**Kick-off: automatic pressure regulating valve for our plunger pumps**

Our 200 bar cleaning pumps run continuously while the operator opens and shuts the spray gun. Pump builders have asked us for a valve that mounts on the pump's delivery port and looks after pressure by itself.

**What it must do**
- Let the operator set the working pressure by hand. Send surplus water to a bypass hose.
- When the gun shuts, let the pump idle below 20 bar while the hose stays charged, so that the jet returns at once.
- Have a highest setting between 190 and 215 bar, to suit the pump's rating. Turning harder must not raise it.
- Handle up to 41 l/min of water at up to 75 °C.
- Take a 300 bar proof test without lasting deformation.
- Need at most 4 N·m at the hand control, with at least five turns from no load to the highest setting.

**What it must fit**
- Pump: G3/8 male, sealing on a flat face.
- Hose: G3/8 swivel with a 60° cone, leaving in line with the pump port.
- Bypass hose: G3/8 male. Pumps are built left- and right-handed, so it must go on either side.
- Gauge on the hose side: G1/4 male.
- Threads to ISO 228, with flats for bonded seals at the female ports.
- Space, without hoses: 140 mm along the flow, 85 mm across, 170 mm high at any working setting.
- Mass: 1.4 kg at most, since the pump's fitting carries it.

We expect to sell 20,000 a year. This is a mid-price product: cost matters, but a valve that drifts or leaks comes back to us. Processes and suppliers are open.

---

**What a shut gun demands**

A plain relief valve would hold the pressure, but with the gun shut it would turn 41 l/min × 200 bar / 600 = 13.7 kW into heat. A valve tripped by loss of flow would let the pump idle, but the usual kind lets the hose pressure fall too. The brief wants the hose charged.

So I trap the hose pressure behind a check valve and use it to hold the bypass open. The pump then idles, and the hose pressure itself tells the valve when the gun opens.

**Three rooms on one upright axis**

The inlet room lies under a ball and seat. The bypass room lies above the seat. Above that, a piston feels the hose pressure. A stem joins the piston to a spring pack and the knob, and its lower tip pushes the ball open.

This chain is 149 mm long at the highest setting. Laid along the flow it breaks the 140 mm limit, and laid across it breaks the 85 mm one. It therefore stands upright, with inlet and outlet in line near its foot. Both side ports open into the bypass room and are machined alike. The hose takes one and a plug the other.

A 5.8 mm riser in the rear web carries hose pressure up to the gauge port. A 4 mm drilling leads on to the piston.

**Balancing 200 bar**

The piston's bore is 17.5 mm and the stem's 10 mm, which leaves a ring of 162 mm². At 200 bar it pushes down with 3.24 kN. The 10.32 mm ball seals on a 9.35 mm circle of 68.7 mm², so inlet pressure holds it shut with 1.37 kN. The springs must supply the other 1.87 kN.

- A 20 mm piston would need 3.34 kN from the springs, above the 2.93 kN rating of the discs I choose.
- A 15 mm piston would need only 0.59 kN. So weak a spring could not lift the stem until the hose had fallen far below its setting.

The stem travels 2.5 mm: 0.5 mm to reach the ball and 2 mm to open it. At the end of the stroke the discs pull with 2.55 kN. The trapped pressure holds them down until it falls to 2,550 N / 162 mm² = 15.7 N/mm², or 157 bar before friction. Then the stem rises and the pump loads again.

**Discs or a coil**

Twenty disc springs, 25 × 12.2 × 1.5 mm, stand in series and take 36.4 mm at the highest setting. A coil of the same outside diameter and similar stiffness needs 6 mm wire and about seven turns, so it is 42 mm long when solid. It would still fit under 170 mm, but it puts the knob higher, where a knock bends the stem more. I accept twenty discs to stack.

Each disc is pressed 0.23 mm at the highest setting. That makes 4.6 mm in all, or 6.1 turns of the M8 × 0.75 thread. A pitch of 1 mm would give only 4.6 turns, short of the brief's five.

**A limit that force cannot move**

At the highest setting the spring guide lands on a shoulder of the stem. More torque then loads the stem, not the discs. A shim under the top disc is picked by the pack's measured height under load, which takes up the discs' tolerance.

The knob turns against 1.70 kN. With friction of 0.12 in the greased thread and 0.05 on a PTFE-lined washer, the effective lever is about 0.94 mm, which gives 1.6 N·m. With the stem down it is 2.4 N·m. Forced to 8 N·m at the stop, twice the brief's limit, the knob pulls the stem with about 8.5 kN. That is 264 MPa in the 6.4 mm relief below the knob's thread, before twist, so it needs a test. A cross pin in two slots of the neck keeps the stem from turning.

**Hard seat, soft body**

The body is brass CW617N, hot forged and then machined. A solid block round it would measure 91 × 65.5 × 81.5 mm and weigh about 4.1 kg, most of it swarf. At 20,000 a year the dies are worth having. They ask for draft on the side bosses, blended corners and stock on the machined faces.

Brass would wear under the ball, so the seat is a separate ring of 420 stainless steel, hardened and ground. It is alike at both ends and can't go in upside down. Inlet pressure presses it up against a brass ledge of 58.5 mm². The ledge can't reach further in, because the piston with its O-ring passes through the 18.65 mm opening.

**Trapping the hose pressure**

The check ball first meets an O-ring, then lands on a 60° cone in the brass, so rubber does not carry the full load. The O-ring does the sealing, so a slight mark in the brass is acceptable. It lifts 5 mm inside a moulded acetal guide, which the outlet nipple holds in place.

**Making and buying the rest**

- Plugs and nipple: turned from hexagonal C360 brass, with heads to suit stock bar.
- Stem: 420 stainless, hardened and tempered throughout to a proof stress of at least 600 MPa, turned, induction hardened under the discs and ground.
- Piston: turned from 303 stainless.
- Stop washer and spring plate: hardened 420 stainless, since they take the loads above soft brass.
- Spring guide: free-cutting steel, case hardened against the disc's edge.
- Knob: PA6-GF30, moulded over a brass insert.
- Coil springs: wound from stainless wire.
- Bought: discs, balls, shim, thrust washer, pin, nut, O-rings, back-up rings, bonded seals and the expander plug that closes the riser.

**Order of assembly**

1. Set the expander plug in the keel. Press the bare seat onto its ledge with 12 kN and the check ball onto its cone with 3 kN, then take both out.
2. Drive the pin through the stem. Add the stop washer and seals, and lower the stem into the neck.
3. Push the piston on from below and tighten its nut with thread lock. The pin holds the stem.
4. Add seat, ball, spring and bottom plug.
5. Load the outlet with O-ring, ball, spring and guide, and close it with the nipple.
6. Fit both port plugs.
7. Stack plate, 19 discs, shim, last disc, guide and thrust washer in grease. Screw on the knob.
8. Test on water and correct the shim if needed.

**Check against the brief**

- **Pressure set by hand, surplus to the bypass:** knob and ball provide for it, but steady running with the gun open is to be tested, since the ball could hunt.
- **Highest setting, 190 to 215 bar:** not yet shown with friction. Without it, 1,870 N / (162 − 68.7) mm² = 20.0 N/mm², or 200 bar. The upper limit leaves 1.5 N/mm² × 93.3 mm² = 140 N for friction in seals and discs, which must be measured and allowed for in the shim. Each valve is confirmed on water.
- **Idling below 20 bar, hose charged:** to be tested. The open ball leaves 27 mm², so 41 l/min runs at 25.2 m/s, a velocity head of 3.2 bar. Passages and hose add to that.
- **41 l/min at 75 °C:** to be tested, above all for the nitrile seals and acetal guide.
- **300 bar proof:** to be tested, and in doubt at two places. The seat's ledge bears 10.4 kN / 58.5 mm² = 178 MPa, about the brass's proof stress, and may bed in slightly. The check ball may mark its brass cone. The bare seat and check ball are therefore first pressed into the brass, with 12 and 3 kN. That is more than their loads at 300 bar, 10.4 and at most 2.5 kN, so the test finds them bedded in. The port plugs have standard bonded seals, rated at 400 bar, because the narrow ones stop at 250 bar.
- **Knob torque, 4 N·m:** met by calculation, at 2.4 N·m in the worst position.
- **Five turns:** met, at 4.6 / 0.75 = 6.1. With a 1 mm pitch, two more discs would give 5.1, but lengthen the stem and knob by 3.6 mm. I keep twenty and take the finer thread, though at the stop the same torque pulls the stem about 3% harder.
- **Connections:** met, including bypass on either side. The flats are at least 23.9 mm across at G3/8 and 21 mm at G1/4, for seals of 23.8 and 20.57 mm.
- **Space:** met. It is 126 mm long, 75 mm wide and 149 mm high, or 154 mm with the discs slack, against 140, 85 and 170 mm.
- **Mass, 1.4 kg:** met by estimate, at 1.28 kg. That is above my 1.1 kg nominal figure, so samples must be weighed.
- **No drift or leaks in use:** not shown. Each stroke takes the discs from 740 to 1,200 MPa, so they and the seals need an endurance test.
- **Mid-price:** not costed. The unit cost at 20,000 a year has to be worked out before release.

Three weak spots remain. The knob has no lock or low stop, and comes off 7.2 turns after the discs go slack. Both must be added, or the setting may drift and the knob get lost. The spare side port is only a second bypass, never a working outlet. And a 200 N sideways push at the stem's top puts about 14 N·m on the neck's bore. That could mean over 300 MPa in the 7.1 mm seal groove just below, if the spring plate carries none of it, so it needs a test. A break there would let the hose pressure throw off knob and springs, so the stem is hardened and tempered throughout. If the groove took all 14 N·m, it would bear 399 MPa. With the stem down on its stop washer, the piston's 3.24 kN and the seal's push of 0.78 kN at 200 bar add 102 MPa on its 39.6 mm². That makes 501 MPa, against a proof stress of 600 MPa, but leaves out the notch at the groove's square corners. They need a radius, and its fatigue strength must be calculated before the stem is released.

design.py (build123d, millimetres) builds the pieces and their assembly, and ends with product, the parts list, where each made piece names the folder of its shop programs. Its other words: bodies: what moves as one, the first standing still; joins: how the copies of a body hold; joints: a tree, each at 0 in the pose drawn; holds_by: the pair that keeps a setting, or hand, or load; flexible: thin and springy; stops: copies that meet at the end of a range; followers: pushed along until they touch; springs: their two ends; order: each copy with the way it comes from, and how far; show: about six seconds of the product at work; stands: false if it is held, hung or bolted down; mounted: what a wall, door or bench holds; set: formed after fitting; comes_out: pulls right out; part_of: the larger machine; yearly: how many are made in a year; spec: the ratings, loads, sizes and flows of such a product.

FILE: design.py
"""Trapped-pressure unloader valve for plunger pumps: 200 bar, 5 to 41 l/min."""
from collections import namedtuple
from math import cos, radians, sin, sqrt, tan

from build123d import *


BAR = 200  # rating
BREAK, FINE_BREAK, PLAY = 0.3, 0.15, 0.05  # edge breaks, the fine one at narrow bearing faces; sliding fits
LEAD, WIDE_LEAD = 0.4, 0.55  # lead-ins for cords of 1.78 and 2.62: each mouth is wider than its fitted O-ring
END_PLAY = 0.4  # at the seat and the check guide, so that plug and nipple tighten on their heads
TAN30, POINT = tan(radians(30)), tan(radians(31)) / 2  # chamfers; a drill's point, in diameters
THIN_GROOVE, THICK_GROOVE, BACKUP_T = 2.4, 3.6, 1.3  # room for cords of 1.78 and 2.62

# Threads: major diameter, pitch, tap drill
Thread = namedtuple("Thread", "d pitch drill")
G38 = Thread(16.66, 1.337, 15)  # ISO 228 G3/8
G14 = Thread(13.16, 1.337, 11.8)  # ISO 228 G1/4
M24, M20 = Thread(24, 1.5, 22.5), Thread(20, 1.5, 18.5)
M8, M8_FINE = Thread(8, 1.25, 6.8), Thread(8, 0.75, 7.2)
START = 0.7  # a thread's chamfer, in pitches

# Screwed pieces, with the short threads of pipe plugs; an O-ring lies between the shank's neck and the body's recess
Fitting = namedtuple("Fitting", "thread af head shank neck_d recess_d recess lead tapped")
NIPPLE = Fitting(M20, af=25, head=10, shank=12, neck_d=17.9, recess_d=22.2, recess=3.4, lead=WIDE_LEAD, tapped=14.5)
BOTTOM_PLUG = Fitting(M24, af=27, head=7.5, shank=13, neck_d=20.3, recess_d=24.6, recess=3.4, lead=WIDE_LEAD, tapped=15.5)
BOTTOM_PLUG_TURN = 34

# The port plugs have no neck, and seal on the face: their ports have the mouths of ISO 1179-1, inside a bonded seal's lip
SMALL_PLUG = Fitting(G14, af=19, head=6, shank=10, neck_d=G14.d, recess_d=13.4, recess=1, lead=0, tapped=13.5)
LARGE_PLUG = Fitting(G38, af=22, head=7, shank=13, neck_d=G38.d, recess_d=17, recess=2.5, lead=0, tapped=15.2)
RUN_OUT = 2  # plain shank under the head, which centres the seal
Seal = namedtuple("Seal", "size bore web outer grams")  # standard bonded seals, since the narrow ones are rated at only 250 bar
SMALL_SEAL = Seal("G 1/4", bore=13.74, web=16, outer=20.57, grams=2.1)
LARGE_SEAL = Seal("G 3/8", bore=17.28, web=19.6, outer=23.8, grams=2.3)
SEAL_T, SEAL_LIP = 2, 0.2  # the steel ring; the free lip stands out by so much on each side

# Body, outside
BODY_Z = BOTTOM_PLUG.head
FLOW_Z, BYPASS_Z, GAUGE_Z = 28.5, 47.5, 68  # axes of inlet and outlet, bypass ports, small outlet
INLET_Y, OUTLET_Y, BYPASS_X, SPARE_X = -42, 49, 30.5, -35  # port faces
FLOW_BOSS_D, BYPASS_BOSS_D, GAUGE_BOSS_D = 29, 27.4, 22
BARREL_D, BARREL_TOP = 32, 45
COLUMN_D, COLUMN_TOP = 27.5, 81
NECK_D, NECK_TOP = 22, 89
WEB_T, RISER_Y, KEEL_Z, KEEL_RISE, KEEL_R = 13, 31, 11, 0.5, 2
RIB_T, RIB_FOOT_Y, RIB_TOP = 4.5, -36, 79.5
BLEND, RIM, SHOULDER = 1.5, 1.5, 1  # inside and outside radii; rise of the sloping shoulders
PORT_RIM = 0.5  # leaves flats for the standard bonded seals: 23.9 or more on the G3/8 side ports, 21 on the G1/4
BOSS_DRAFT, RIB_DRAFT = 2, 5
ARROW_L, ARROW_W, ARROW_HEAD, ARROW_RISE = 11, 6, 4, 0.7
ARROWS = [  # tip, way, length
    ((FLOW_BOSS_D / 2, -BARREL_D / 2, FLOW_Z), (0, 1, 0), ARROW_L),
    ((FLOW_BOSS_D / 2, OUTLET_Y - 2 * RIM, FLOW_Z), (0, 1, 0), ARROW_L),
    ((GAUGE_BOSS_D / 2, OUTLET_Y - 2 * RIM, GAUGE_Z), (0, 1, 0), ARROW_L),
    *[((side * COLUMN_D / 2, 0, 63), (0, 0, -1), 8) for side in (1, -1)],
]

# Body, inside
SEAT_Z, SEAT_D, SEAT_H = 34.5, 21, 6.5
ROOM_D, ROOM_TOP = 18.65, 53.5  # bypass room, 47/64 inch: the piston's O-ring and a thin 13 mm socket pass through it
BORE_D, BORE_TOP = 17.5, 69  # piston's bore
STEM_BORE_D, WELL_D, WELL_Z = 10, 15.5, 78
PASSAGE_D, TAP_ROOM = 10, 2.2
CHECK_FLOOR_Y, CHECK_SEAT_D = 24, 8.5
CHECK_RING_D, CHECK_RING_H = 14.8, 3  # floor and outer wall of the check O-ring's groove; the guide's lip closes it
GALLERY_L, PILOT_D, PILOT_L = 24, 4, OUTLET_Y - BORE_D / 2 + 1  # behind the small outlet
RISER_D, RISER_TOP = 5.8, GAUGE_Z - 4
EXPANDER_D, EXPANDER_L, EXPANDER_Z, EXPANDER_BITE = 6, 6.5, 12, 0.03  # the keel's blunt end leaves 3 or more of brass round its whole length

# Seat, balls and their springs
BALL_D, CHECK_LIFT = 10.32, 5  # 13/32 inch
SEAT_BORE_D, SEAT_MOUTH_D, SEAT_GROOVE_D = 8.5, 10, 18.1
SEAT_CONE = radians(25)  # from the axis; the ball seals on a circle of 9.35
SEAT_CONE_L = (SEAT_MOUTH_D - SEAT_BORE_D) / 2 / tan(SEAT_CONE)
SEAT_EDGE = 0.2  # small, to leave the body's shoulder its bearing area
Coil = namedtuple("Coil", "outer wire coils free fitted")
BYPASS_SPRING = Coil(outer=9.3, wire=1, coils=4, free=15.5, fitted=12.5)
CHECK_SPRING = Coil(outer=8.5, wire=0.7, coils=4, free=12, fitted=10.5)
BALL_Z = SEAT_Z + SEAT_MOUTH_D / 2 / tan(SEAT_CONE) - BALL_D / 2 / sin(SEAT_CONE)
CHECK_BALL_Y = CHECK_FLOOR_Y - CHECK_RING_H + BALL_D - (CHECK_SEAT_D / 2 + WIDE_LEAD) / TAN30  # on a 60 degree cone
BYPASS_SPRING_Z = BALL_Z - sqrt(BALL_D**2 - (BYPASS_SPRING.outer - 2 * BYPASS_SPRING.wire) ** 2) / 2 - BYPASS_SPRING.fitted
CHECK_SPRING_Y = CHECK_BALL_Y + sqrt(BALL_D**2 - (CHECK_SPRING.outer - 2 * CHECK_SPRING.wire) ** 2) / 2

# Bottom plug's nose
NOSE_D, NOSE_END = 17, SEAT_Z - END_PLAY - BODY_Z
NOSE_BORE_D, NOSE_BORE_L = 11.5, 11
POCKET_D, POCKET_DEPTH = 9.8, BODY_Z + NOSE_END - BYPASS_SPRING_Z
CROSS_D, CROSS_AT = 6, 4

# Outlet nipple
SPIGOT_L, SPIGOT_RELIEF_D, SPIGOT_RELIEF = 25, 14.8, 2.5
SPIGOT_CONE_D = 14  # 60 degree seat for a G3/8 hose swivel, ISO 8434-6
NIPPLE_BORE_D, NIPPLE_CUP_D, NIPPLE_CUP = 8, 14.2, 6

# Check guide
CAGE_FLANGE_D, CAGE_FLANGE_T, CAGE_MOUTH_D = 18.1, 1.5, 10.8
GATE_FLAT = 0.6  # on the flange's rim: the gate's vestige stays clear of the body's bore
LIP_H, LIP_LAND, LIP_ROOT = 1.3, 0.5, 1.3  # presses the O-ring inside its centre line, and leaves a gap of 2.1 to the cord's 2.62
FLARE_Z, FLARE_L = 0.5, 1  # the mouth opens out behind the lip, for the flow round the lifted ball
CAGE_D, CAGE_RIB_T, CAGE_CAP_T, CAGE_DRAFT, CAGE_ROOT = 13.5, 2.4, 2, 1.5, 0.5
CAGE_Y = CHECK_FLOOR_Y + END_PLAY
CAGE_L = OUTLET_Y - NIPPLE.shank + NIPPLE_CUP - CAGE_Y
CAGE_CAP = CHECK_SPRING_Y + CHECK_SPRING.fitted - CAGE_Y
PEG_D, PEG_HOLE_D, PEG_TAPER = 6, 3, 0.2
PEG_TIP = CHECK_BALL_Y + BALL_D / 2 + CHECK_LIFT - CAGE_Y

# Spring pack, greased with MoS2 like the knob's thread
# After 6.1 turns from slack, 1.87 kN of the discs and 1.37 kN on the ball balance 200 bar on the piston
DISCS, DISC_OD, DISC_ID, DISC_T = 20, 25, 12.2, 1.5  # DIN 2093 A 25
DISC_SET = 1.82  # of 2.05 free; the stroke takes a disc from 42 to 65% of flat, and from 740 to 1200 MPa
SHIM_ID, SHIM_OD, SHIM_T = 12, 18, 1  # under the top disc; picked by the pack's height under load, so that the knob's stop gives the rating
PLATE_D, PLATE_T = 25.4, 2  # stainless, since splashes reach it where it lies on the brass neck
GUIDE_D, GUIDE_FLANGE, GUIDE_HOLE_D, GUIDE_CUP, GUIDE_FLOOR = 23, 2.5, 8.4, 6, 1.5
THRUST_ID, THRUST_OD, THRUST_T = 10, 20, 1.5  # its PTFE face is toward the knob, which turns with about 2 Nm at 200 bar
NEST_D, NEST = THRUST_OD + 0.2, 0.7  # centres the thrust washer on the guide
GUIDE_H = GUIDE_CUP + GUIDE_FLOOR + NEST
PACK_Z = NECK_TOP + PLATE_T
SHIM_Z, GUIDE_Z = PACK_Z + (DISCS - 1) * DISC_SET, PACK_Z + DISCS * DISC_SET + SHIM_T
THRUST_Z = GUIDE_Z + GUIDE_H - NEST
INSERT_Z, INSERT_L = THRUST_Z + THRUST_T, 10  # 5.4 of it is still engaged when the discs are slack

# Piston, clamped on the stem's collar by its nut, at 7 Nm with thread lock
PISTON_L, PISTON_LAND, PISTON_GROOVE_D = 15.5, 2.5, 13.2
PISTON_HUB_D, PISTON_HUB, PISTON_FOOT = 14, 2.5, 2  # the foot brings the nut down into the bypass room
PISTON_CUP, PISTON_HOLE_D = 7, 8.1
PISTON_Z, PISTON_GROOVE = BORE_TOP - PISTON_L, PISTON_FOOT + PISTON_LAND
NUT_AF, NUT_H = 13, 5

# Stem, cross pin and stop washer
STROKE, TIP_GAP, TIP_D = 2.5, 0.5, 4
DISH_D, DISH_SLOPE, CENTRE_D, CENTRE_L = 3.2, radians(15), 2, 1  # the tip meets the ball on a ring
DISH = DISH_D / 2 * tan(DISH_SLOPE)
STEM_D, TIP_Z = STEM_BORE_D - PLAY, BALL_Z + BALL_D / 2 / cos(DISH_SLOPE) - DISH + TIP_GAP
SHANK_D, SHANK_LEAD = SHIM_ID - PLAY, 0.8  # guides the discs; the top one stays on it with the pack slack and the stem down
WASHER_ID, WASHER_OD, WASHER_T = 10.5, 15, 2.5
STEM_THREAD_Z, STEM_COLLAR_Z = PISTON_Z - NUT_H - 1.5, BORE_TOP - PISTON_CUP
SHANK_Z = WELL_Z + WASHER_T + STROKE  # the shank's foot lands on the stop washer
STEM_SHOULDER_Z, STEM_TOP = GUIDE_Z + GUIDE_CUP, INSERT_Z + INSERT_L
STEM_GROOVE_D, LOW_GROOVE_Z, HIGH_GROOVE_Z = 7.1, 63.5, 72
STEM_RELIEF_D, GRIND_RELIEF_D, STEM_RELIEF = 6.4, 9.5, 2
PIN_D, PIN_L, PIN_WALL, PIN_TAPER, PIN_SLIT = 4, 20, 0.8, 0.75, 0.48  # ISO 8752; 4.6 across before it is driven in
PIN_Z = SHANK_Z + 3.2
SLOT_W, SLOT_Z = 4.76, PIN_Z - STROKE - 0.5  # 3/16 inch

# Knob
KNOB_H, KNOB_HOLE_D, KNOB_BAND, KNOB_TURN = 67, 9, 3, 34
KNOB_CORE = [(16.4, 0), (14.7, 60.5), (9, KNOB_H)]  # radius, height
KNOB_RIBS = [(18.3, 0), (16.7, 62), (11.8, KNOB_H)]
GRIPS, GRIP_W, GRIP_DRAFT = 8, 5.4, 0.55
KNOB_WALL, KNOB_CAP, KNOB_BOSS_D, KNOB_ROOT = 1.8, 1.7, 18, 0.6
KNOB_FLARE = 0.6  # the mouth clears the forged column at full stroke
INSERT_D, INSERT_PROUD = 14, 0.5
INSERT_GROOVE_D, INSERT_GROOVE = 12.5, 2
KNOB_Z = INSERT_Z + INSERT_L + KNOB_CAP - KNOB_H

# Port faces: z points out of the body
INLET = Plane((0, INLET_Y, FLOW_Z), (0, 0, 1), (0, -1, 0))
OUTLET = Plane((0, OUTLET_Y, FLOW_Z), (0, 0, 1), (0, 1, 0))
GAUGE = Plane((0, OUTLET_Y, GAUGE_Z), (0, 0, -1), (0, 1, 0))
BYPASS = Plane((BYPASS_X, 0, BYPASS_Z), (0, 0, 1), (1, 0, 0))
SPARE = Plane((SPARE_X, 0, BYPASS_Z), (0, 0, 1), (-1, 0, 0))
BOTTOM = Plane((0, 0, BODY_Z), (0, -1, 0), (0, 0, -1))
NECK = Plane.XY.offset(NECK_TOP)
UP = (Align.CENTER, Align.CENTER, Align.MIN)


def turned(outline, plane=Plane.XY, mode=Mode.ADD):
    """Revolves an outline of (radius, height), closed along the axis, about the plane's z."""
    with BuildSketch(Plane(plane.origin, plane.x_dir, -plane.y_dir)) as section:
        Polygon(*dict.fromkeys([(0, outline[0][1]), *outline, (0, outline[-1][1])]), align=None)
    return revolve(section.sketch, Axis(plane.origin, plane.z_dir), mode=mode)


def bored(d, depth, plane, lead=0, start=0):
    """A flat-bottomed hole, with a 30 degree lead-in at the depth where it starts."""
    turned([(d / 2 + lead, -start), (d / 2, -start - lead / TAN30), (d / 2, -depth)], plane, Mode.SUBTRACT)


def drilled(d, depth, plane):
    turned([(d / 2, 0), (d / 2, -depth), (0, -depth - POINT * d)], plane, Mode.SUBTRACT)


def grooved(d, z, width):
    """A groove down to diameter d, from z upward."""
    with BuildSketch(Plane.XZ) as section, Locations((d / 2, z)):
        Rectangle(d, width, align=Align.MIN)
    revolve(section.sketch, Axis.Z, mode=Mode.SUBTRACT)


def port(fitting, plane):
    """Recess and thread for a screwed piece."""
    bored(fitting.recess_d, fitting.recess, plane, fitting.lead)
    bored(fitting.thread.d, fitting.tapped, plane)


def hexagon_envelope(af, height):
    """The 30 degree chamfers of a hexagon; the one on the bearing side only takes the corners off."""
    bearing, top, corner = 0.53 * af, 0.47 * af, 0.6 * af
    return [(bearing, 0), (corner, (corner - bearing) * TAN30), (corner, height - (corner - top) * TAN30), (top, height)]


def hexagon(af, height):
    with BuildSketch() as section:
        RegularPolygon(af / 2, 6, major_radius=False)
    extrude(section.sketch, height)
    turned(hexagon_envelope(af, height), mode=Mode.INTERSECT)


def shank_outline(fitting):
    """From the thread's tip to the head, with the neck, if it takes an O-ring."""
    r, c, neck = fitting.thread.d / 2, START * fitting.thread.pitch, fitting.neck_d / 2
    return [(r - c, -fitting.shank), (r, c - fitting.shank), (r, -fitting.recess), (neck, -fitting.recess), (neck, 0)]


def boss(plane, d, stock, rim=RIM, draft=0):
    """From the upright axis out to a port's face, with a round rim."""
    length = plane.origin.dot(plane.z_dir)
    with BuildPart() as piece:
        with BuildSketch(Plane(plane.origin, plane.x_dir, -plane.y_dir)):
            Polygon((0, -length), (d / 2, -length), (d / 2 - (length + stock) * tan(radians(draft)), stock), (0, stock), align=None)
            fillet(vertices().group_by(Axis.Y)[-1].sort_by(Axis.X)[-1], rim)
        revolve(axis=Axis(plane.origin, plane.z_dir))
    return piece.part


def forged_form(stock=0):
    """The body's outside, with so much stock on its end faces."""
    with BuildPart() as back:  # the web, the keel below it, and both outlet bosses
        with BuildSketch(Plane.XZ.offset(-RISER_Y)) as web:
            with BuildLine():
                SagittaArc((-WEB_T / 2, KEEL_Z + KEEL_RISE), (WEB_T / 2, KEEL_Z + KEEL_RISE), -KEEL_RISE)
                Polyline((-WEB_T / 2, KEEL_Z + KEEL_RISE), (-WEB_T / 2, GAUGE_Z), (WEB_T / 2, GAUGE_Z), (WEB_T / 2, KEEL_Z + KEEL_RISE))
            make_face()
            fillet(vertices().group_by(Axis.Y)[0], KEEL_R)
        extrude(amount=RISER_Y)
        revolve(split(web.sketch, Plane.YZ, mode=Mode.PRIVATE), Axis((0, RISER_Y, 0), (0, 0, 1)), 180)
        add([boss(OUTLET, FLOW_BOSS_D, stock), boss(GAUGE, GAUGE_BOSS_D, stock, PORT_RIM)])
        fillet([e for e in back.edges(Select.NEW) if e.center().Y > 1], BLEND)
    with BuildPart() as form:
        with BuildSketch(Plane.YZ):  # barrel, column and neck
            Polygon((0, BODY_Z - stock), (BARREL_D / 2, BODY_Z - stock), (BARREL_D / 2, BARREL_TOP), (COLUMN_D / 2, BARREL_TOP + SHOULDER),
                    (COLUMN_D / 2, COLUMN_TOP), (NECK_D / 2, COLUMN_TOP + SHOULDER), (NECK_D / 2, NECK_TOP + stock), (0, NECK_TOP + stock), align=None)
            fillet(vertices().filter_by_position(Axis.Y, BARREL_TOP, COLUMN_TOP + SHOULDER), BLEND)
            fillet(vertices().group_by(Axis.Y)[0].sort_by(Axis.X)[-1], RIM)
        revolve(axis=Axis.Z)
        add([back.part, boss(INLET, FLOW_BOSS_D, stock), *[boss(side, BYPASS_BOSS_D, stock, PORT_RIM, BOSS_DRAFT) for side in (BYPASS, SPARE)]])
        fillet(form.edges(Select.NEW), BLEND)
        with BuildPart():  # rib on the inlet, its edge drafted from the parting
            with BuildSketch(Plane.YZ):
                Polygon((RIB_FOOT_Y, FLOW_Z), (0, FLOW_Z), (0, RIB_TOP), (SHOULDER - COLUMN_D / 2, RIB_TOP), (RIB_FOOT_Y, FLOW_Z + FLOW_BOSS_D / 2 - BLEND), align=None)
            extrude(amount=RIB_T / 2, taper=RIB_DRAFT, both=True)
        for tip, way, length in ARROWS:  # flow arrows
            with BuildSketch(Plane(tip, way, (tip[0], 0, 0)).offset(ARROW_RISE)):
                half = [(-ARROW_HEAD, ARROW_W / 2), (-ARROW_HEAD, ARROW_W / 4), (-length, ARROW_W / 4)]
                Polygon((0, 0), *half, *[(u, -v) for u, v in reversed(half)], align=None)
            extrude(amount=-2 * ARROW_RISE, taper=-10)
    return form.part


def make_body():
    with BuildPart() as body:
        add(forged_form())
        # Upright bore: inlet room, seat, bypass room, piston, stem
        port(BOTTOM_PLUG, BOTTOM)
        bored(M24.drill, SEAT_Z - BODY_Z, BOTTOM)
        bored(SEAT_D, SEAT_Z + SEAT_H - BODY_Z, BOTTOM, LEAD, SEAT_Z - BODY_Z)
        bored(ROOM_D, ROOM_TOP - BODY_Z, BOTTOM)
        bored(BORE_D, BORE_TOP - BODY_Z, BOTTOM, WIDE_LEAD, ROOM_TOP - BODY_Z)
        bored(STEM_BORE_D, WELL_Z - BODY_Z, BOTTOM, BREAK, BORE_TOP - BODY_Z)
        # Neck, with the stem's lead-in, slotted for the cross pin
        bored(WELL_D, NECK_TOP - WELL_Z, NECK)
        bored(STEM_BORE_D, NECK_TOP - BORE_TOP, NECK, LEAD, NECK_TOP - WELL_Z)
        with BuildSketch(Plane.YZ):
            SlotCenterPoint((0, NECK_TOP), (0, SLOT_Z), SLOT_W)
        extrude(amount=NECK_D, both=True, mode=Mode.SUBTRACT)
        # Inlet and two like side ports, for hose or plug: ISO 228 G3/8
        bored(G38.d, LARGE_PLUG.tapped, INLET, BREAK)
        for plane in (BYPASS, SPARE):
            port(LARGE_PLUG, plane)
        for plane, length in ((INLET, -INLET_Y), (BYPASS, BYPASS_X), (SPARE, -SPARE_X)):
            drilled(G38.drill, LARGE_PLUG.tapped + TAP_ROOM, plane)
            bored(PASSAGE_D, length, plane)
        # Outlet, with the check valve's seat
        port(NIPPLE, OUTLET)
        bored(M20.drill, OUTLET_Y - CHECK_FLOOR_Y, OUTLET)
        bored(CHECK_RING_D, OUTLET_Y - CHECK_FLOOR_Y + CHECK_RING_H, OUTLET)
        bored(CHECK_SEAT_D, OUTLET_Y, OUTLET, WIDE_LEAD, OUTLET_Y - CHECK_FLOOR_Y + CHECK_RING_H)
        # Small outlet, ISO 228 G1/4, and its drilling to the room above the piston
        port(SMALL_PLUG, GAUGE)
        drilled(G14.drill, GALLERY_L, GAUGE)
        drilled(PILOT_D, PILOT_L, GAUGE)
        # Riser from the outlet to the small outlet, drilled through the keel
        keel = Plane((0, RISER_Y, 0), (0, 1, 0), (0, 0, -1))
        drilled(RISER_D, RISER_TOP, keel)
        bored(EXPANDER_D, FLOW_Z, keel)
    return body.part


def make_plug(fitting):
    with BuildPart() as plug:
        hexagon(fitting.af, fitting.head)
        turned(shank_outline(fitting))
    return plug.part


def make_small_plug():
    return make_plug(SMALL_PLUG)


def make_large_plug():
    return make_plug(LARGE_PLUG)


def make_bottom_plug():
    with BuildPart() as plug:
        add(make_plug(BOTTOM_PLUG))
        turned([(NOSE_D / 2 - BREAK, -NOSE_END), (NOSE_D / 2, BREAK - NOSE_END), (NOSE_D / 2, -BOTTOM_PLUG.shank)])
        nose = Plane((0, 0, -NOSE_END), z_dir=(0, 0, -1))
        drilled(NOSE_BORE_D, NOSE_BORE_L, nose)  # guides the ball
        bored(POCKET_D, POCKET_DEPTH, nose)  # seats the spring
        with Locations((0, 0, CROSS_AT - NOSE_END)), Locations(Rot(X=90), Rot(Y=90)):
            Cylinder(CROSS_D / 2, 2 * NOSE_D, mode=Mode.SUBTRACT)
    return plug.part

def make_nipple():
    end, c = NIPPLE.head + SPIGOT_L, START * G38.pitch
    with BuildPart() as nipple:
        with BuildPart():  # spigot: ISO 228 G3/8 male
            turned([(G38.d / 2, NIPPLE.head), (G38.d / 2, end - c), (G38.d / 2 - c, end)])
            grooved(SPIGOT_RELIEF_D, NIPPLE.head, SPIGOT_RELIEF)
        add(make_plug(NIPPLE))
        bored(NIPPLE_BORE_D, end + NIPPLE.shank, Plane.XY.offset(end), (SPIGOT_CONE_D - NIPPLE_BORE_D) / 2)
        bored(NIPPLE_CUP_D, NIPPLE_CUP, Plane((0, 0, -NIPPLE.shank), z_dir=(0, 0, -1)), LEAD)
    return nipple.part


def cage_bore(z):
    return CAGE_MOUTH_D / 2 - z * tan(radians(CAGE_DRAFT))


def cage_room():
    return [(cage_bore(z), z) for z in (-LIP_H, CAGE_CAP)]

def make_check_guide():
    with BuildPart() as guide:
        for angle in (0, 90):  # four ribs, which guide the ball and stand in the nipple
            with BuildSketch():
                Rectangle(CAGE_FLANGE_D, CAGE_RIB_T, rotation=angle)
            extrude(amount=CAGE_L, taper=CAGE_DRAFT)
        turned([(CAGE_D / 2 + CAGE_L * tan(radians(CAGE_DRAFT)), 0), (CAGE_D / 2, CAGE_L)], mode=Mode.INTERSECT)
        mouth, rim = CAGE_MOUTH_D / 2, CAGE_FLANGE_D / 2
        turned([(mouth + LIP_LAND, -LIP_H), (mouth + LIP_ROOT, 0), (rim, 0), (rim, CAGE_FLANGE_T),  # lip and flange
                (mouth + LIP_LAND + FLARE_L, CAGE_FLANGE_T), (mouth + LIP_LAND, FLARE_Z)])
        fillet([e for e in guide.edges(Select.NEW) if e.center().Z > FLARE_Z / 2], CAGE_ROOT)
        split(bisect_by=Plane.YZ.offset(rim - GATE_FLAT), keep=Keep.BOTTOM)
        turned(cage_room(), mode=Mode.SUBTRACT)
        turned([(PEG_D / 2 - PEG_TAPER, PEG_TIP), (PEG_D / 2, CAGE_CAP), (cage_bore(CAGE_CAP), CAGE_CAP), (cage_bore(CAGE_CAP + CAGE_CAP_T), CAGE_CAP + CAGE_CAP_T)])  # spring seat and lift stop
        turned([(PEG_HOLE_D / 2, PEG_TIP + CAGE_CAP_T), (PEG_HOLE_D / 2 + PEG_TAPER, CAGE_L)], mode=Mode.SUBTRACT)
    return guide.part


def ring(outer, inner, height, edge=BREAK):
    with BuildPart() as piece:
        Cylinder(outer / 2, height, align=UP)
        Cylinder(inner / 2, height, align=UP, mode=Mode.SUBTRACT)
        if edge:
            chamfer(piece.edges().filter_by(GeomType.CIRCLE), edge)
    return piece.part


def make_seat():
    """Alike at both ends, so that it works either way up."""
    with BuildPart() as seat:
        Cylinder((SEAT_D - PLAY) / 2, SEAT_H, align=UP)
        chamfer(seat.edges().filter_by(GeomType.CIRCLE), SEAT_EDGE)
        grooved(SEAT_GROOVE_D, (SEAT_H - THIN_GROOVE) / 2, THIN_GROOVE)
        mouth, bore = SEAT_MOUTH_D / 2, SEAT_BORE_D / 2
        turned([(mouth, 0), (bore, SEAT_CONE_L), (bore, SEAT_H - SEAT_CONE_L), (mouth, SEAT_H)], mode=Mode.SUBTRACT)
    return seat.part


def stem_outline():
    """From the tip that pushes the ball to the knob's thread, at the heights that it has in the valve."""
    tip, thread, rod, shank, c = TIP_D / 2, M8.d / 2, STEM_D / 2, SHANK_D / 2, START * M8_FINE.pitch
    return [(tip - BREAK, TIP_Z), (tip, TIP_Z + BREAK), (tip, STEM_THREAD_Z - (thread - tip)), (thread, STEM_THREAD_Z), (thread, STEM_COLLAR_Z),
            (rod - FINE_BREAK, STEM_COLLAR_Z), (rod, STEM_COLLAR_Z + FINE_BREAK), (rod, SHANK_Z),
            (shank - FINE_BREAK, SHANK_Z), (shank, SHANK_Z + FINE_BREAK), (shank, STEM_SHOULDER_Z - SHANK_LEAD / TAN30), (shank - SHANK_LEAD, STEM_SHOULDER_Z),
            (thread, STEM_SHOULDER_Z), (thread, STEM_TOP - c), (thread - c, STEM_TOP)]


def make_stem():
    with BuildPart() as stem:
        turned(stem_outline())
        turned([(DISH_D / 2, TIP_Z), (0, TIP_Z + DISH)], mode=Mode.SUBTRACT)
        drilled(CENTRE_D, CENTRE_L, Plane((0, 0, TIP_Z), z_dir=(0, 0, -1)))
        grooved(STEM_GROOVE_D, LOW_GROOVE_Z, THIN_GROOVE)
        grooved(STEM_GROOVE_D, HIGH_GROOVE_Z, THIN_GROOVE + BACKUP_T)
        for z in (STEM_COLLAR_Z - STEM_RELIEF, STEM_SHOULDER_Z):
            grooved(STEM_RELIEF_D, z, STEM_RELIEF)
        grooved(GRIND_RELIEF_D, SHANK_Z - STEM_RELIEF, STEM_RELIEF)
        with Locations(Plane.YZ.shift_origin((0, 0, PIN_Z))):
            Cylinder(PIN_D / 2, 2 * SHANK_D, mode=Mode.SUBTRACT)
    return stem.part


def piston_outline():
    rim, hub, top = (BORE_D - PLAY) / 2, PISTON_HUB_D / 2, PISTON_L - PISTON_HUB
    return [(hub - BREAK, 0), (hub, BREAK), (hub, PISTON_FOOT), (rim - BREAK, PISTON_FOOT), (rim, PISTON_FOOT + BREAK),
            (rim, top - BREAK), (rim - BREAK, top), (hub, top), (hub, PISTON_L - BREAK), (hub - BREAK, PISTON_L)]


def make_piston():
    with BuildPart() as piston:
        turned(piston_outline())
        grooved(PISTON_GROOVE_D, PISTON_GROOVE, THICK_GROOVE + 2 * BACKUP_T)
        bored(STEM_BORE_D, PISTON_CUP, Plane.XY.offset(PISTON_L), LEAD)
        Cylinder(PISTON_HOLE_D / 2, PISTON_L, align=UP, mode=Mode.SUBTRACT)
    return piston.part


def make_stop_washer():
    return ring(WASHER_OD, WASHER_ID, WASHER_T, FINE_BREAK)


def make_spring_plate():
    return ring(PLATE_D, DISC_ID, PLATE_T, FINE_BREAK)


def guide_outline():
    rim, side = PLATE_D / 2, GUIDE_D / 2
    return [(rim - FINE_BREAK, 0), (rim, FINE_BREAK), (rim, GUIDE_FLANGE - BREAK), (rim - BREAK, GUIDE_FLANGE), (side, GUIDE_FLANGE), (side, GUIDE_H - BREAK), (side - BREAK, GUIDE_H)]


def guide_cup():
    cup, corner = DISC_ID / 2, 2 * BREAK
    return [(cup + BREAK, 0), (cup, BREAK), (cup, GUIDE_CUP - corner), (cup - corner, GUIDE_CUP)]


def make_spring_guide():
    """Flange down, on the discs; the floor of its cup lands on the stem's shoulder at the highest setting."""
    with BuildPart() as guide:
        turned(guide_outline())
        bored(NEST_D, NEST, Plane.XY.offset(GUIDE_H))
        turned(guide_cup(), mode=Mode.SUBTRACT)
        Cylinder(GUIDE_HOLE_D / 2, GUIDE_H, align=UP, mode=Mode.SUBTRACT)
    return guide.part


def make_knob_insert():
    """Knurled where the plastic grips it, but drawn plain"""
    with BuildPart() as insert:
        add(ring(INSERT_D, M8_FINE.d, INSERT_L))
        grooved(INSERT_GROOVE_D, (INSERT_L - INSERT_GROOVE) / 2, INSERT_GROOVE)
    return insert.part


def knob_hollow():
    """The room inside the knob, round the insert's boss."""
    (mouth, _), (waist, shoulder), _ = KNOB_CORE
    hub, foot, roof = KNOB_BOSS_D / 2, INSERT_Z + INSERT_PROUD - KNOB_Z, shoulder + 2.5
    with BuildPart() as hollow:
        with BuildSketch(Plane.XZ):
            Polygon((0, 0), (mouth - KNOB_WALL + KNOB_FLARE, 0), (mouth - KNOB_WALL, KNOB_BAND), (waist - KNOB_WALL, shoulder - 1), (hub + 1.3, roof), (hub, roof), (hub - BREAK, foot), (0, foot), align=None)
            fillet([v for v in vertices() if v.X > 0 and v.Y > 0], KNOB_ROOT)
        revolve(axis=Axis.Z)
    return hollow.part


def make_knob():
    with BuildPart() as knob:
        with BuildSketch(), PolarLocations(KNOB_CORE[1][0], GRIPS):  # grip ribs
            Rectangle(KNOB_CORE[1][0], GRIP_W)
        extrude(amount=KNOB_H, taper=GRIP_DRAFT)
        Cylinder(KNOB_RIBS[0][0] + 1, KNOB_BAND, align=UP)  # band round the mouth
        turned(KNOB_RIBS, mode=Mode.INTERSECT)
        turned(KNOB_CORE)
        fillet([e for e in knob.edges(Select.NEW) if KNOB_BAND - 1 < e.center().Z < KNOB_H - 1], KNOB_ROOT)
        add(knob_hollow(), mode=Mode.SUBTRACT)
        with Locations((0, 0, INSERT_Z - KNOB_Z)):
            add(make_knob_insert(), mode=Mode.SUBTRACT)
            Cylinder(INSERT_GROOVE_D / 2, INSERT_L, align=UP, mode=Mode.SUBTRACT)
        bored(KNOB_HOLE_D, KNOB_CAP, Plane.XY.offset(KNOB_H))
    return knob.part


def make_coil(coil):
    """The room that the coils take"""
    return ring(coil.outer, coil.outer - 2 * coil.wire, coil.fitted, 0)


def make_bypass_spring():
    return make_coil(BYPASS_SPRING)


def make_check_spring():
    return make_coil(CHECK_SPRING)


# Bought pieces
def make_disc_spring():
    """As squeezed; the outer edge stands on z = 0."""
    with BuildPart() as disc:
        with BuildSketch(Plane.XZ):
            Polygon((DISC_OD / 2, 0), (DISC_OD / 2, DISC_T), (DISC_ID / 2, DISC_SET), (DISC_ID / 2, DISC_SET - DISC_T), align=None)
        revolve(axis=Axis.Z)
    return disc.part


def make_o_ring(bore, cord):
    with BuildPart() as o_ring:
        Torus((bore + cord) / 2, cord / 2)
    return o_ring.part


def make_seal_ring(seal):
    return ring(seal.outer, seal.web, SEAL_T, 0)


def make_seal_lip(seal):
    """Free: highest near the bore, and sloping to the steel ring."""
    bore, web = seal.bore / 2, seal.web / 2
    half = [(bore, 0.3 * SEAL_T), (bore + (web - bore) / 4, -SEAL_LIP), ((bore + web) / 2, -SEAL_LIP), (web, 0)]
    with BuildPart() as lip:
        with BuildSketch(Plane.XZ):
            Polygon(*half, *[(r, SEAL_T - z) for r, z in reversed(half)], align=None)
        revolve(axis=Axis.Z)
    return lip.part


def make_backup_ring(bore, outer):
    with BuildPart() as backup:
        add(ring(outer, bore, BACKUP_T, 0))
        with Locations(Pos(outer / 2, 0, BACKUP_T / 2) * Rot(X=60)):  # scarf cut
            Box(outer, 0.15, 4 * BACKUP_T, mode=Mode.SUBTRACT)
    return backup.part


def make_ball():
    with BuildPart() as ball:
        Sphere(BALL_D / 2)
    return ball.part


def make_nut():
    with BuildPart() as nut:
        hexagon(NUT_AF, NUT_H)
        Hole(M8.d / 2)
    return nut.part


def make_pin():
    with BuildPart() as pin:
        with Locations((0, 0, -PIN_L / 2)):
            Cylinder(PIN_D / 2, PIN_L)
            chamfer(pin.edges().filter_by(GeomType.CIRCLE), PIN_TAPER, PIN_WALL / 2)
            Cylinder(PIN_D / 2 - PIN_WALL, PIN_L, mode=Mode.SUBTRACT)
        with Locations((0, -PIN_D / 2, -PIN_L / 2)):
            Box(PIN_SLIT, PIN_D, PIN_L, mode=Mode.SUBTRACT)
    return pin.part


def make_shim():
    return ring(SHIM_OD, SHIM_ID + PLAY, SHIM_T, 0)


def make_thrust_washer():
    return ring(THRUST_OD, THRUST_ID, THRUST_T, 0)


def make_expander():
    """As set: the mandrel has spread the sleeve, whose ridges bite into the hole, and has broken off."""
    with BuildPart() as plug:
        Cylinder(EXPANDER_D / 2 + EXPANDER_BITE, EXPANDER_L, align=UP)
        for z in (1.5, 3, 4.5):
            grooved(EXPANDER_D - BREAK, z, 0.5)
        Cylinder(EXPANDER_D / 4, 1.5, align=UP, mode=Mode.SUBTRACT)
    return plug.part


O_RINGS = {  # bore, cord
    "Nipple O-ring": (17.86, 2.62), "Bottom plug O-ring": (20.24, 2.62),
    "Stem O-ring": (6.75, 1.78), "Piston O-ring": (13.1, 2.62), "Seat O-ring": (17.17, 1.78), "Check O-ring": (9.92, 2.62),
}

if __name__ == "__main__":
    o_ring = {name: make_o_ring(*size) for name, size in O_RINGS.items()}
    ball, disc, backup = make_ball(), make_disc_spring(), make_backup_ring(PISTON_GROOVE_D, BORE_D)
    groove_z, along_outlet = PISTON_Z + PISTON_GROOVE, Pos(0, 0, FLOW_Z) * Rot(X=-90)
    assembly = Compound(children=[
        Pos() * make_body(),  # Body-1
        Pos(0, RISER_Y, EXPANDER_Z) * make_expander(),  # Expander plug-1
        GAUGE.offset(SEAL_T).location * make_small_plug(),  # Small plug-1
        GAUGE.location * make_seal_ring(SMALL_SEAL),  # Small seal ring-1
        GAUGE.location * make_seal_lip(SMALL_SEAL),  # Small seal lip-1
        SPARE.offset(SEAL_T).location * make_large_plug(),  # Large plug-1
        SPARE.location * make_seal_ring(LARGE_SEAL),  # Large seal ring-1
        SPARE.location * make_seal_lip(LARGE_SEAL),  # Large seal lip-1
        OUTLET.location * make_nipple(),  # Nipple-1
        OUTLET.offset(-NIPPLE.recess / 2).location * o_ring["Nipple O-ring"],  # Nipple O-ring-1
        along_outlet * Pos(Z=CHECK_FLOOR_Y - CHECK_RING_H + O_RINGS["Check O-ring"][1] / 2) * o_ring["Check O-ring"],  # Check O-ring-1
        along_outlet * Pos(Z=CAGE_Y) * Rot(Z=45) * make_check_guide(),  # Check guide-1
        along_outlet * Pos(Z=CHECK_SPRING_Y) * make_check_spring(),  # Check spring-1
        along_outlet * Pos(Z=CHECK_BALL_Y) * ball,  # Ball-2
        Rot(Z=BOTTOM_PLUG_TURN + 90) * BOTTOM.location * make_bottom_plug(),  # Bottom plug-1
        BOTTOM.offset(-BOTTOM_PLUG.recess / 2).location * o_ring["Bottom plug O-ring"],  # Bottom plug O-ring-1
        Pos(Z=BYPASS_SPRING_Z) * make_bypass_spring(),  # Bypass spring-1
        Pos(Z=BALL_Z) * ball,  # Ball-1
        Pos(Z=SEAT_Z) * make_seat(),  # Seat-1
        Pos(Z=SEAT_Z + SEAT_H / 2) * o_ring["Seat O-ring"],  # Seat O-ring-1
        Pos() * make_stem(),  # Stem-1
        *[Pos(Z=z + THIN_GROOVE / 2) * o_ring["Stem O-ring"] for z in (LOW_GROOVE_Z, HIGH_GROOVE_Z)],  # Stem O-ring
        Pos(Z=HIGH_GROOVE_Z + THIN_GROOVE) * make_backup_ring(STEM_GROOVE_D, STEM_BORE_D),  # Stem back-up ring-1
        Pos(Z=PISTON_Z) * make_piston(),  # Piston-1
        Pos(Z=groove_z + BACKUP_T + THICK_GROOVE / 2) * o_ring["Piston O-ring"],  # Piston O-ring-1
        *[Pos(Z=groove_z + z) * backup for z in (0, BACKUP_T + THICK_GROOVE)],  # Piston back-up ring
        Pos(Z=PISTON_Z - NUT_H) * make_nut(),  # Piston nut-1
        Pos(Z=WELL_Z) * make_stop_washer(),  # Stop washer-1
        Pos(PIN_L / 2, 0, PIN_Z) * Rot(Y=90) * Rot(Z=-90) * make_pin(),  # Cross pin-1
        Pos(Z=NECK_TOP) * make_spring_plate(),  # Spring plate-1
        *[Pos(Z=PACK_Z + (k + k % 2) * DISC_SET + (k == DISCS - 1) * SHIM_T) * Rot(X=180 * (k % 2)) * disc for k in range(DISCS)],  # Disc spring
        Pos(Z=SHIM_Z) * make_shim(),  # Shim-1
        Pos(Z=GUIDE_Z) * make_spring_guide(),  # Spring guide-1
        Pos(Z=THRUST_Z) * make_thrust_washer(),  # Thrust washer-1
        Pos(Z=INSERT_Z) * make_knob_insert(),  # Knob insert-1
        Pos(Z=KNOB_Z) * Rot(Z=KNOB_TURN) * make_knob(),  # Knob-1
    ])


def thread(size, male, start, end):
    return {"male": male, "d": size.d, "pitch": size.pitch, "from": list(start), "to": list(end)}


def shank_thread(fitting):
    return thread(fitting.thread, True, (0, 0, -fitting.recess if fitting.lead else -RUN_OUT), (0, 0, -fitting.shank))


def port_thread(fitting, plane):
    return thread(fitting.thread, False, plane.offset(-fitting.recess).origin, plane.offset(-fitting.tapped).origin)


def made(folder, material, finish, *threads):
    return {"folder": folder, "material": material, "finish": finish, **({"threads": list(threads)} if threads else {})}


def bonded_seal(name, seal):
    unit = f"standard bonded seal {seal.size}, {seal.bore} x {seal.outer} x {SEAL_T}, stainless and nitrile, 400 bar"
    return {f"{name} ring": {"bought": unit, "material": "stainless steel 316", "finish": "stainless steel", "grams": seal.grams},
            f"{name} lip": {"bought": unit, "material": "rubber NBR", "finish": "black rubber", "grams": 0.1}}


def put(way, travel, *copies):
    return [{"put": [copy], "from": list(way), "travel": travel} for copy in copies]


ABOVE, BELOW, BEHIND, LEFT = (0, 0, 1), (0, 0, -1), (0, 1, 0), (-1, 0, 0)
DISC_COPIES = [f"Disc spring-{k + 1}" for k in range(DISCS)]
product = {
    "name": "Automatic pressure regulating valve (unloader), 200 bar",
    "yearly": 20000,
    "pieces": {
        "Body": made("body", "brass CW617N", "brass", port_thread(BOTTOM_PLUG, BOTTOM), port_thread(NIPPLE, OUTLET), port_thread(SMALL_PLUG, GAUGE), port_thread(LARGE_PLUG, SPARE), port_thread(LARGE_PLUG, BYPASS), thread(G38, False, INLET.origin, INLET.offset(-LARGE_PLUG.tapped).origin)),
        "Small plug": made("small_plug", "brass C360", "brass", shank_thread(SMALL_PLUG)),
        "Large plug": made("large_plug", "brass C360", "brass", shank_thread(LARGE_PLUG)),
        "Bottom plug": made("bottom_plug", "brass C360", "brass", shank_thread(BOTTOM_PLUG)),
        "Nipple": made("nipple", "brass C360", "brass", shank_thread(NIPPLE), thread(G38, True, (0, 0, NIPPLE.head + SPIGOT_RELIEF), (0, 0, NIPPLE.head + SPIGOT_L))),
        "Check guide": made("check_guide", "acetal (POM)", "white plastic"),
        "Seat": made("seat", "stainless steel 420", "stainless steel"),

        "Stem": made("stem", "stainless steel 420", "stainless steel", thread(M8, True, (0, 0, STEM_THREAD_Z), (0, 0, STEM_COLLAR_Z - STEM_RELIEF)), thread(M8_FINE, True, (0, 0, STEM_SHOULDER_Z + STEM_RELIEF), (0, 0, STEM_TOP))),
        "Piston": made("piston", "stainless steel 303", "stainless steel"),
        "Stop washer": made("stop_washer", "stainless steel 420", "stainless steel"),
        "Spring plate": made("spring_plate", "stainless steel 420", "stainless steel"),
        "Spring guide": made("spring_guide", "free-cutting steel 11SMnPb30", "phosphated, dark grey"),
        "Knob insert": made("knob_insert", "brass C360", "brass", thread(M8_FINE, False, (0, 0, 0), (0, 0, INSERT_L))),
        "Knob": made("knob", "PA6-GF30", "dark grey plastic"),
        "Bypass spring": made("bypass_spring", "stainless steel 304", "stainless steel"),
        "Check spring": made("check_spring", "stainless steel 304", "stainless steel"),
        "Disc spring": {"bought": f"disc spring DIN 2093 A, {DISC_OD} x {DISC_ID} x {DISC_T}, 2930 N", "material": "spring steel 51CrV4", "finish": "phosphated, dark grey", "grams": 4.4},

        "Ball": {"bought": f"BALL {BALL_D}", "material": "stainless steel 420, hardened", "finish": "stainless steel"},
        "Cross pin": {"bought": f"slotted spring pin ISO 8752 {PIN_D} x {PIN_L}, heavy duty, 11.24 kN", "material": "spring steel", "finish": "oiled spring steel", "grams": 1.2},
        "Shim": {"bought": f"shim ring {SHIM_ID} x {SHIM_OD} x {SHIM_T}, steel, DIN 988", "material": "steel strip, cold rolled", "finish": "steel", "grams": 1},
        "Thrust washer": {"bought": f"thrust washer {THRUST_ID} x {THRUST_OD} x {THRUST_T}, PTFE-lined steel", "material": "steel, PTFE-lined", "finish": "steel", "grams": 2.6},
        "Piston nut": {"bought": f"thin hexagon nut DIN 936 M8, {NUT_AF} x {NUT_H}, A2", "material": "stainless steel 304", "finish": "stainless steel", "grams": 4, "threads": [thread(M8, False, (0, 0, 0), (0, 0, NUT_H))]},
        "Expander plug": {"bought": f"pull-type expander plug {EXPANDER_D} x {EXPANDER_L}, serrated, stainless, 450 bar", "material": "stainless steel 303", "finish": "stainless steel", "grams": 1.3},
        "Stem back-up ring": {"bought": f"split PTFE back-up ring {STEM_GROOVE_D} x {STEM_BORE_D} x {BACKUP_T}", "material": "PTFE", "finish": "white plastic", "grams": 0.1, "flexible": True},
        "Piston back-up ring": {"bought": f"split PTFE back-up ring {PISTON_GROOVE_D} x {BORE_D} x {BACKUP_T}", "material": "PTFE", "finish": "white plastic", "grams": 0.3, "flexible": True},
        **bonded_seal("Small seal", SMALL_SEAL),
        **bonded_seal("Large seal", LARGE_SEAL),
        **{name: {"bought": f"ORING {bore}x{cord}", "material": "rubber NBR", "finish": "black rubber"} for name, (bore, cord) in O_RINGS.items()},
    },
    "bodies": {
        "frame": ["Body-1"],
        "stem": ["Stem-1", "Piston-1", "Piston nut-1", "Cross pin-1", "Stem O-ring-1", "Stem O-ring-2", "Stem back-up ring-1", "Piston O-ring-1", "Piston back-up ring-1", "Piston back-up ring-2"],
        "knob": ["Knob-1", "Knob insert-1", "Thrust washer-1", "Spring guide-1", "Shim-1"],  # washer, guide and shim rise and sink with the knob but don't turn
        "bypass ball": ["Ball-1"],
        "check ball": ["Ball-2"],
    },
    "joins": [
        ["Cross pin-1", "Stem-1", "press"],
        ["Expander plug-1", "Body-1", "press"],  # it slips in and is then spread until it bites and seals
        ["Piston nut-1", "Stem-1", "glue"],  # medium-strength thread lock
        ["Knob-1", "Knob insert-1", "overmould"],
    ],
    "joints": [
        {"name": "unload", "type": "slide", "on": "frame", "moves": "stem", "at": [0, 0, HIGH_GROOVE_Z], "axis": ABOVE, "range": [-STROKE, 0], "holds_by": "load"},
        # 0 is the highest setting; the discs are slack after 6.1 turns, and the knob comes off at the end
        {"name": "set", "type": "screw", "on": "stem", "moves": "knob", "at": [0, 0, INSERT_Z], "axis": ABOVE, "pitch": M8_FINE.pitch, "range": [0, 360 * (INSERT_L + 1) / M8_FINE.pitch], "comes_out": True, "holds_by": ["Knob insert-1", "Stem-1"]},
        {"name": "spill", "type": "slide", "on": "frame", "moves": "bypass ball", "at": [0, 0, BALL_Z], "axis": ABOVE, "range": [TIP_GAP - STROKE, 0]},
        {"name": "check", "type": "slide", "on": "frame", "moves": "check ball", "at": [0, CHECK_BALL_Y, FLOW_Z], "axis": BEHIND, "range": [0, CHECK_LIFT], "holds_by": "load"},
    ],
    "stops": [
        {"joint": "unload", "at": 0, "between": ["Piston-1", "Body-1"]},
        {"joint": "unload", "at": -STROKE, "between": ["Stem-1", "Stop washer-1"]},
        {"joint": "set", "at": 0, "between": ["Spring guide-1", "Stem-1"]},
        {"joint": "check", "at": 0, "between": ["Ball-2", "Body-1"]},
        {"joint": "check", "at": CHECK_LIFT, "between": ["Ball-2", "Check guide-1"]},
    ],
    "followers": [{"joint": "spill", "between": ["Ball-1", "Stem-1", "Seat-1"], "toward": 1}],
    "springs": [
        {"copy": "Bypass spring-1", "from": ["frame", [0, 0, BYPASS_SPRING_Z]], "to": ["bypass ball", [0, 0, BYPASS_SPRING_Z + BYPASS_SPRING.fitted]]},
        {"copy": "Check spring-1", "from": ["check ball", [0, CHECK_SPRING_Y, FLOW_Z]], "to": ["frame", [0, CHECK_SPRING_Y + CHECK_SPRING.fitted, FLOW_Z]]},
        # The discs work in series; each is listed from the plate to the shim or the guide
        *[{"copy": copy, "from": ["frame", [0, 0, PACK_Z]], "to": ["knob", [0, 0, GUIDE_Z if copy == DISC_COPIES[-1] else SHIM_Z]]} for copy in DISC_COPIES],
    ],
    "order": [
        {"put": ["Body-1"]},
        *put(BELOW, 15, "Expander plug-1"),
        {"group": "piston", "steps": [{"put": ["Piston-1"]}, *put(BELOW, 15, "Piston back-up ring-2", "Piston O-ring-1", "Piston back-up ring-1")]},
        {"group": "stem", "steps": [{"put": ["Stem-1"]}, *put(LEFT, 25, "Cross pin-1"), *put(BELOW, 50, "Stop washer-1", "Stem back-up ring-1", "Stem O-ring-2", "Stem O-ring-1")]},
        *put(ABOVE, 60, "@stem"),
        *put(BELOW, 70, "@piston", "Piston nut-1"),  # the pin, in its slots, holds the stem against the socket
        {"group": "seat", "steps": [{"put": ["Seat-1"]}, *put(BELOW, 10, "Seat O-ring-1")]},
        {"group": "bottom plug", "steps": [{"put": ["Bottom plug-1"]}, *put(ABOVE, 35, "Bottom plug O-ring-1")]},
        *put(BELOW, 45, "@seat", "Ball-1", "Bypass spring-1", "@bottom plug"),
        {"group": "nipple", "steps": [{"put": ["Nipple-1"]}, *put((0, -1, 0), 20, "Nipple O-ring-1")]},
        *put(BEHIND, 40, "Check O-ring-1", "Ball-2", "Check spring-1", "Check guide-1", "@nipple"),
        {"group": "small plug", "steps": [{"put": ["Small plug-1"]}, {"put": ["Small seal ring-1", "Small seal lip-1"], "from": [0, -1, 0], "travel": 15}]},
        *put(BEHIND, 20, "@small plug"),
        {"group": "large plug", "steps": [{"put": ["Large plug-1"]}, {"put": ["Large seal ring-1", "Large seal lip-1"], "from": [1, 0, 0], "travel": 20}]},
        *put(LEFT, 20, "@large plug"),
        {"group": "knob", "steps": [{"put": ["Knob insert-1"]}, *put(ABOVE, 70, "Knob-1")]},  # moulded on, not pushed on
        *put(ABOVE, 75, "Spring plate-1", *DISC_COPIES[:-1], "Shim-1", DISC_COPIES[-1], "Spring guide-1", "Thrust washer-1", "@knob"),
    ],
    "show": [
        {"move": {"set": 1920}, "seconds": 1.5},
        {"move": {"check": CHECK_LIFT}, "seconds": 0.5},
        {"move": {"set": 0}, "seconds": 2},
        {"move": {"check": 0, "unload": -STROKE}, "seconds": 1},
        {"move": {"unload": 0}, "seconds": 1},
    ],
    "spec": {
        "grams": 1100,
        "mates": [["Body-1", "G3/8"], ["Body-1", "G1/4"], ["Nipple-1", "G3/8"]],
        "loads": [{"in": "Body-1", "bar": BAR}, {"in": "Nipple-1", "bar": BAR}, {"joint": "set", "newton_metres": 8}, {"on": "Knob-1", "newtons": 200, "way": LEFT, "at": [0, 0, STEM_TOP]}],
        "work": [{"drive": "unload", "by": "fluid", "out": "spill", "travel": STROKE - TIP_GAP, "newtons": 1370, "rated": 3240}],  # the discs take the rest of the piston's force: they balance at the setting
        "flows": [
            {"of": "water", "bar": BAR, "in": INLET.offset(-3).origin, "out": OUTLET.offset(NIPPLE.head + SPIGOT_L - 3).origin, "open": {"check": CHECK_LIFT}, "shut": {"check": 0}, "bore": 5.5},
            {"of": "water", "bar": BAR, "in": INLET.offset(-3).origin, "out": BYPASS.offset(-3).origin, "open": {"unload": -STROKE}, "shut": {"unload": 0}},
        ],
    },
    "stands": False,
    "mounted": ["Body-1"],
    "part_of": "high-pressure water pump",
}
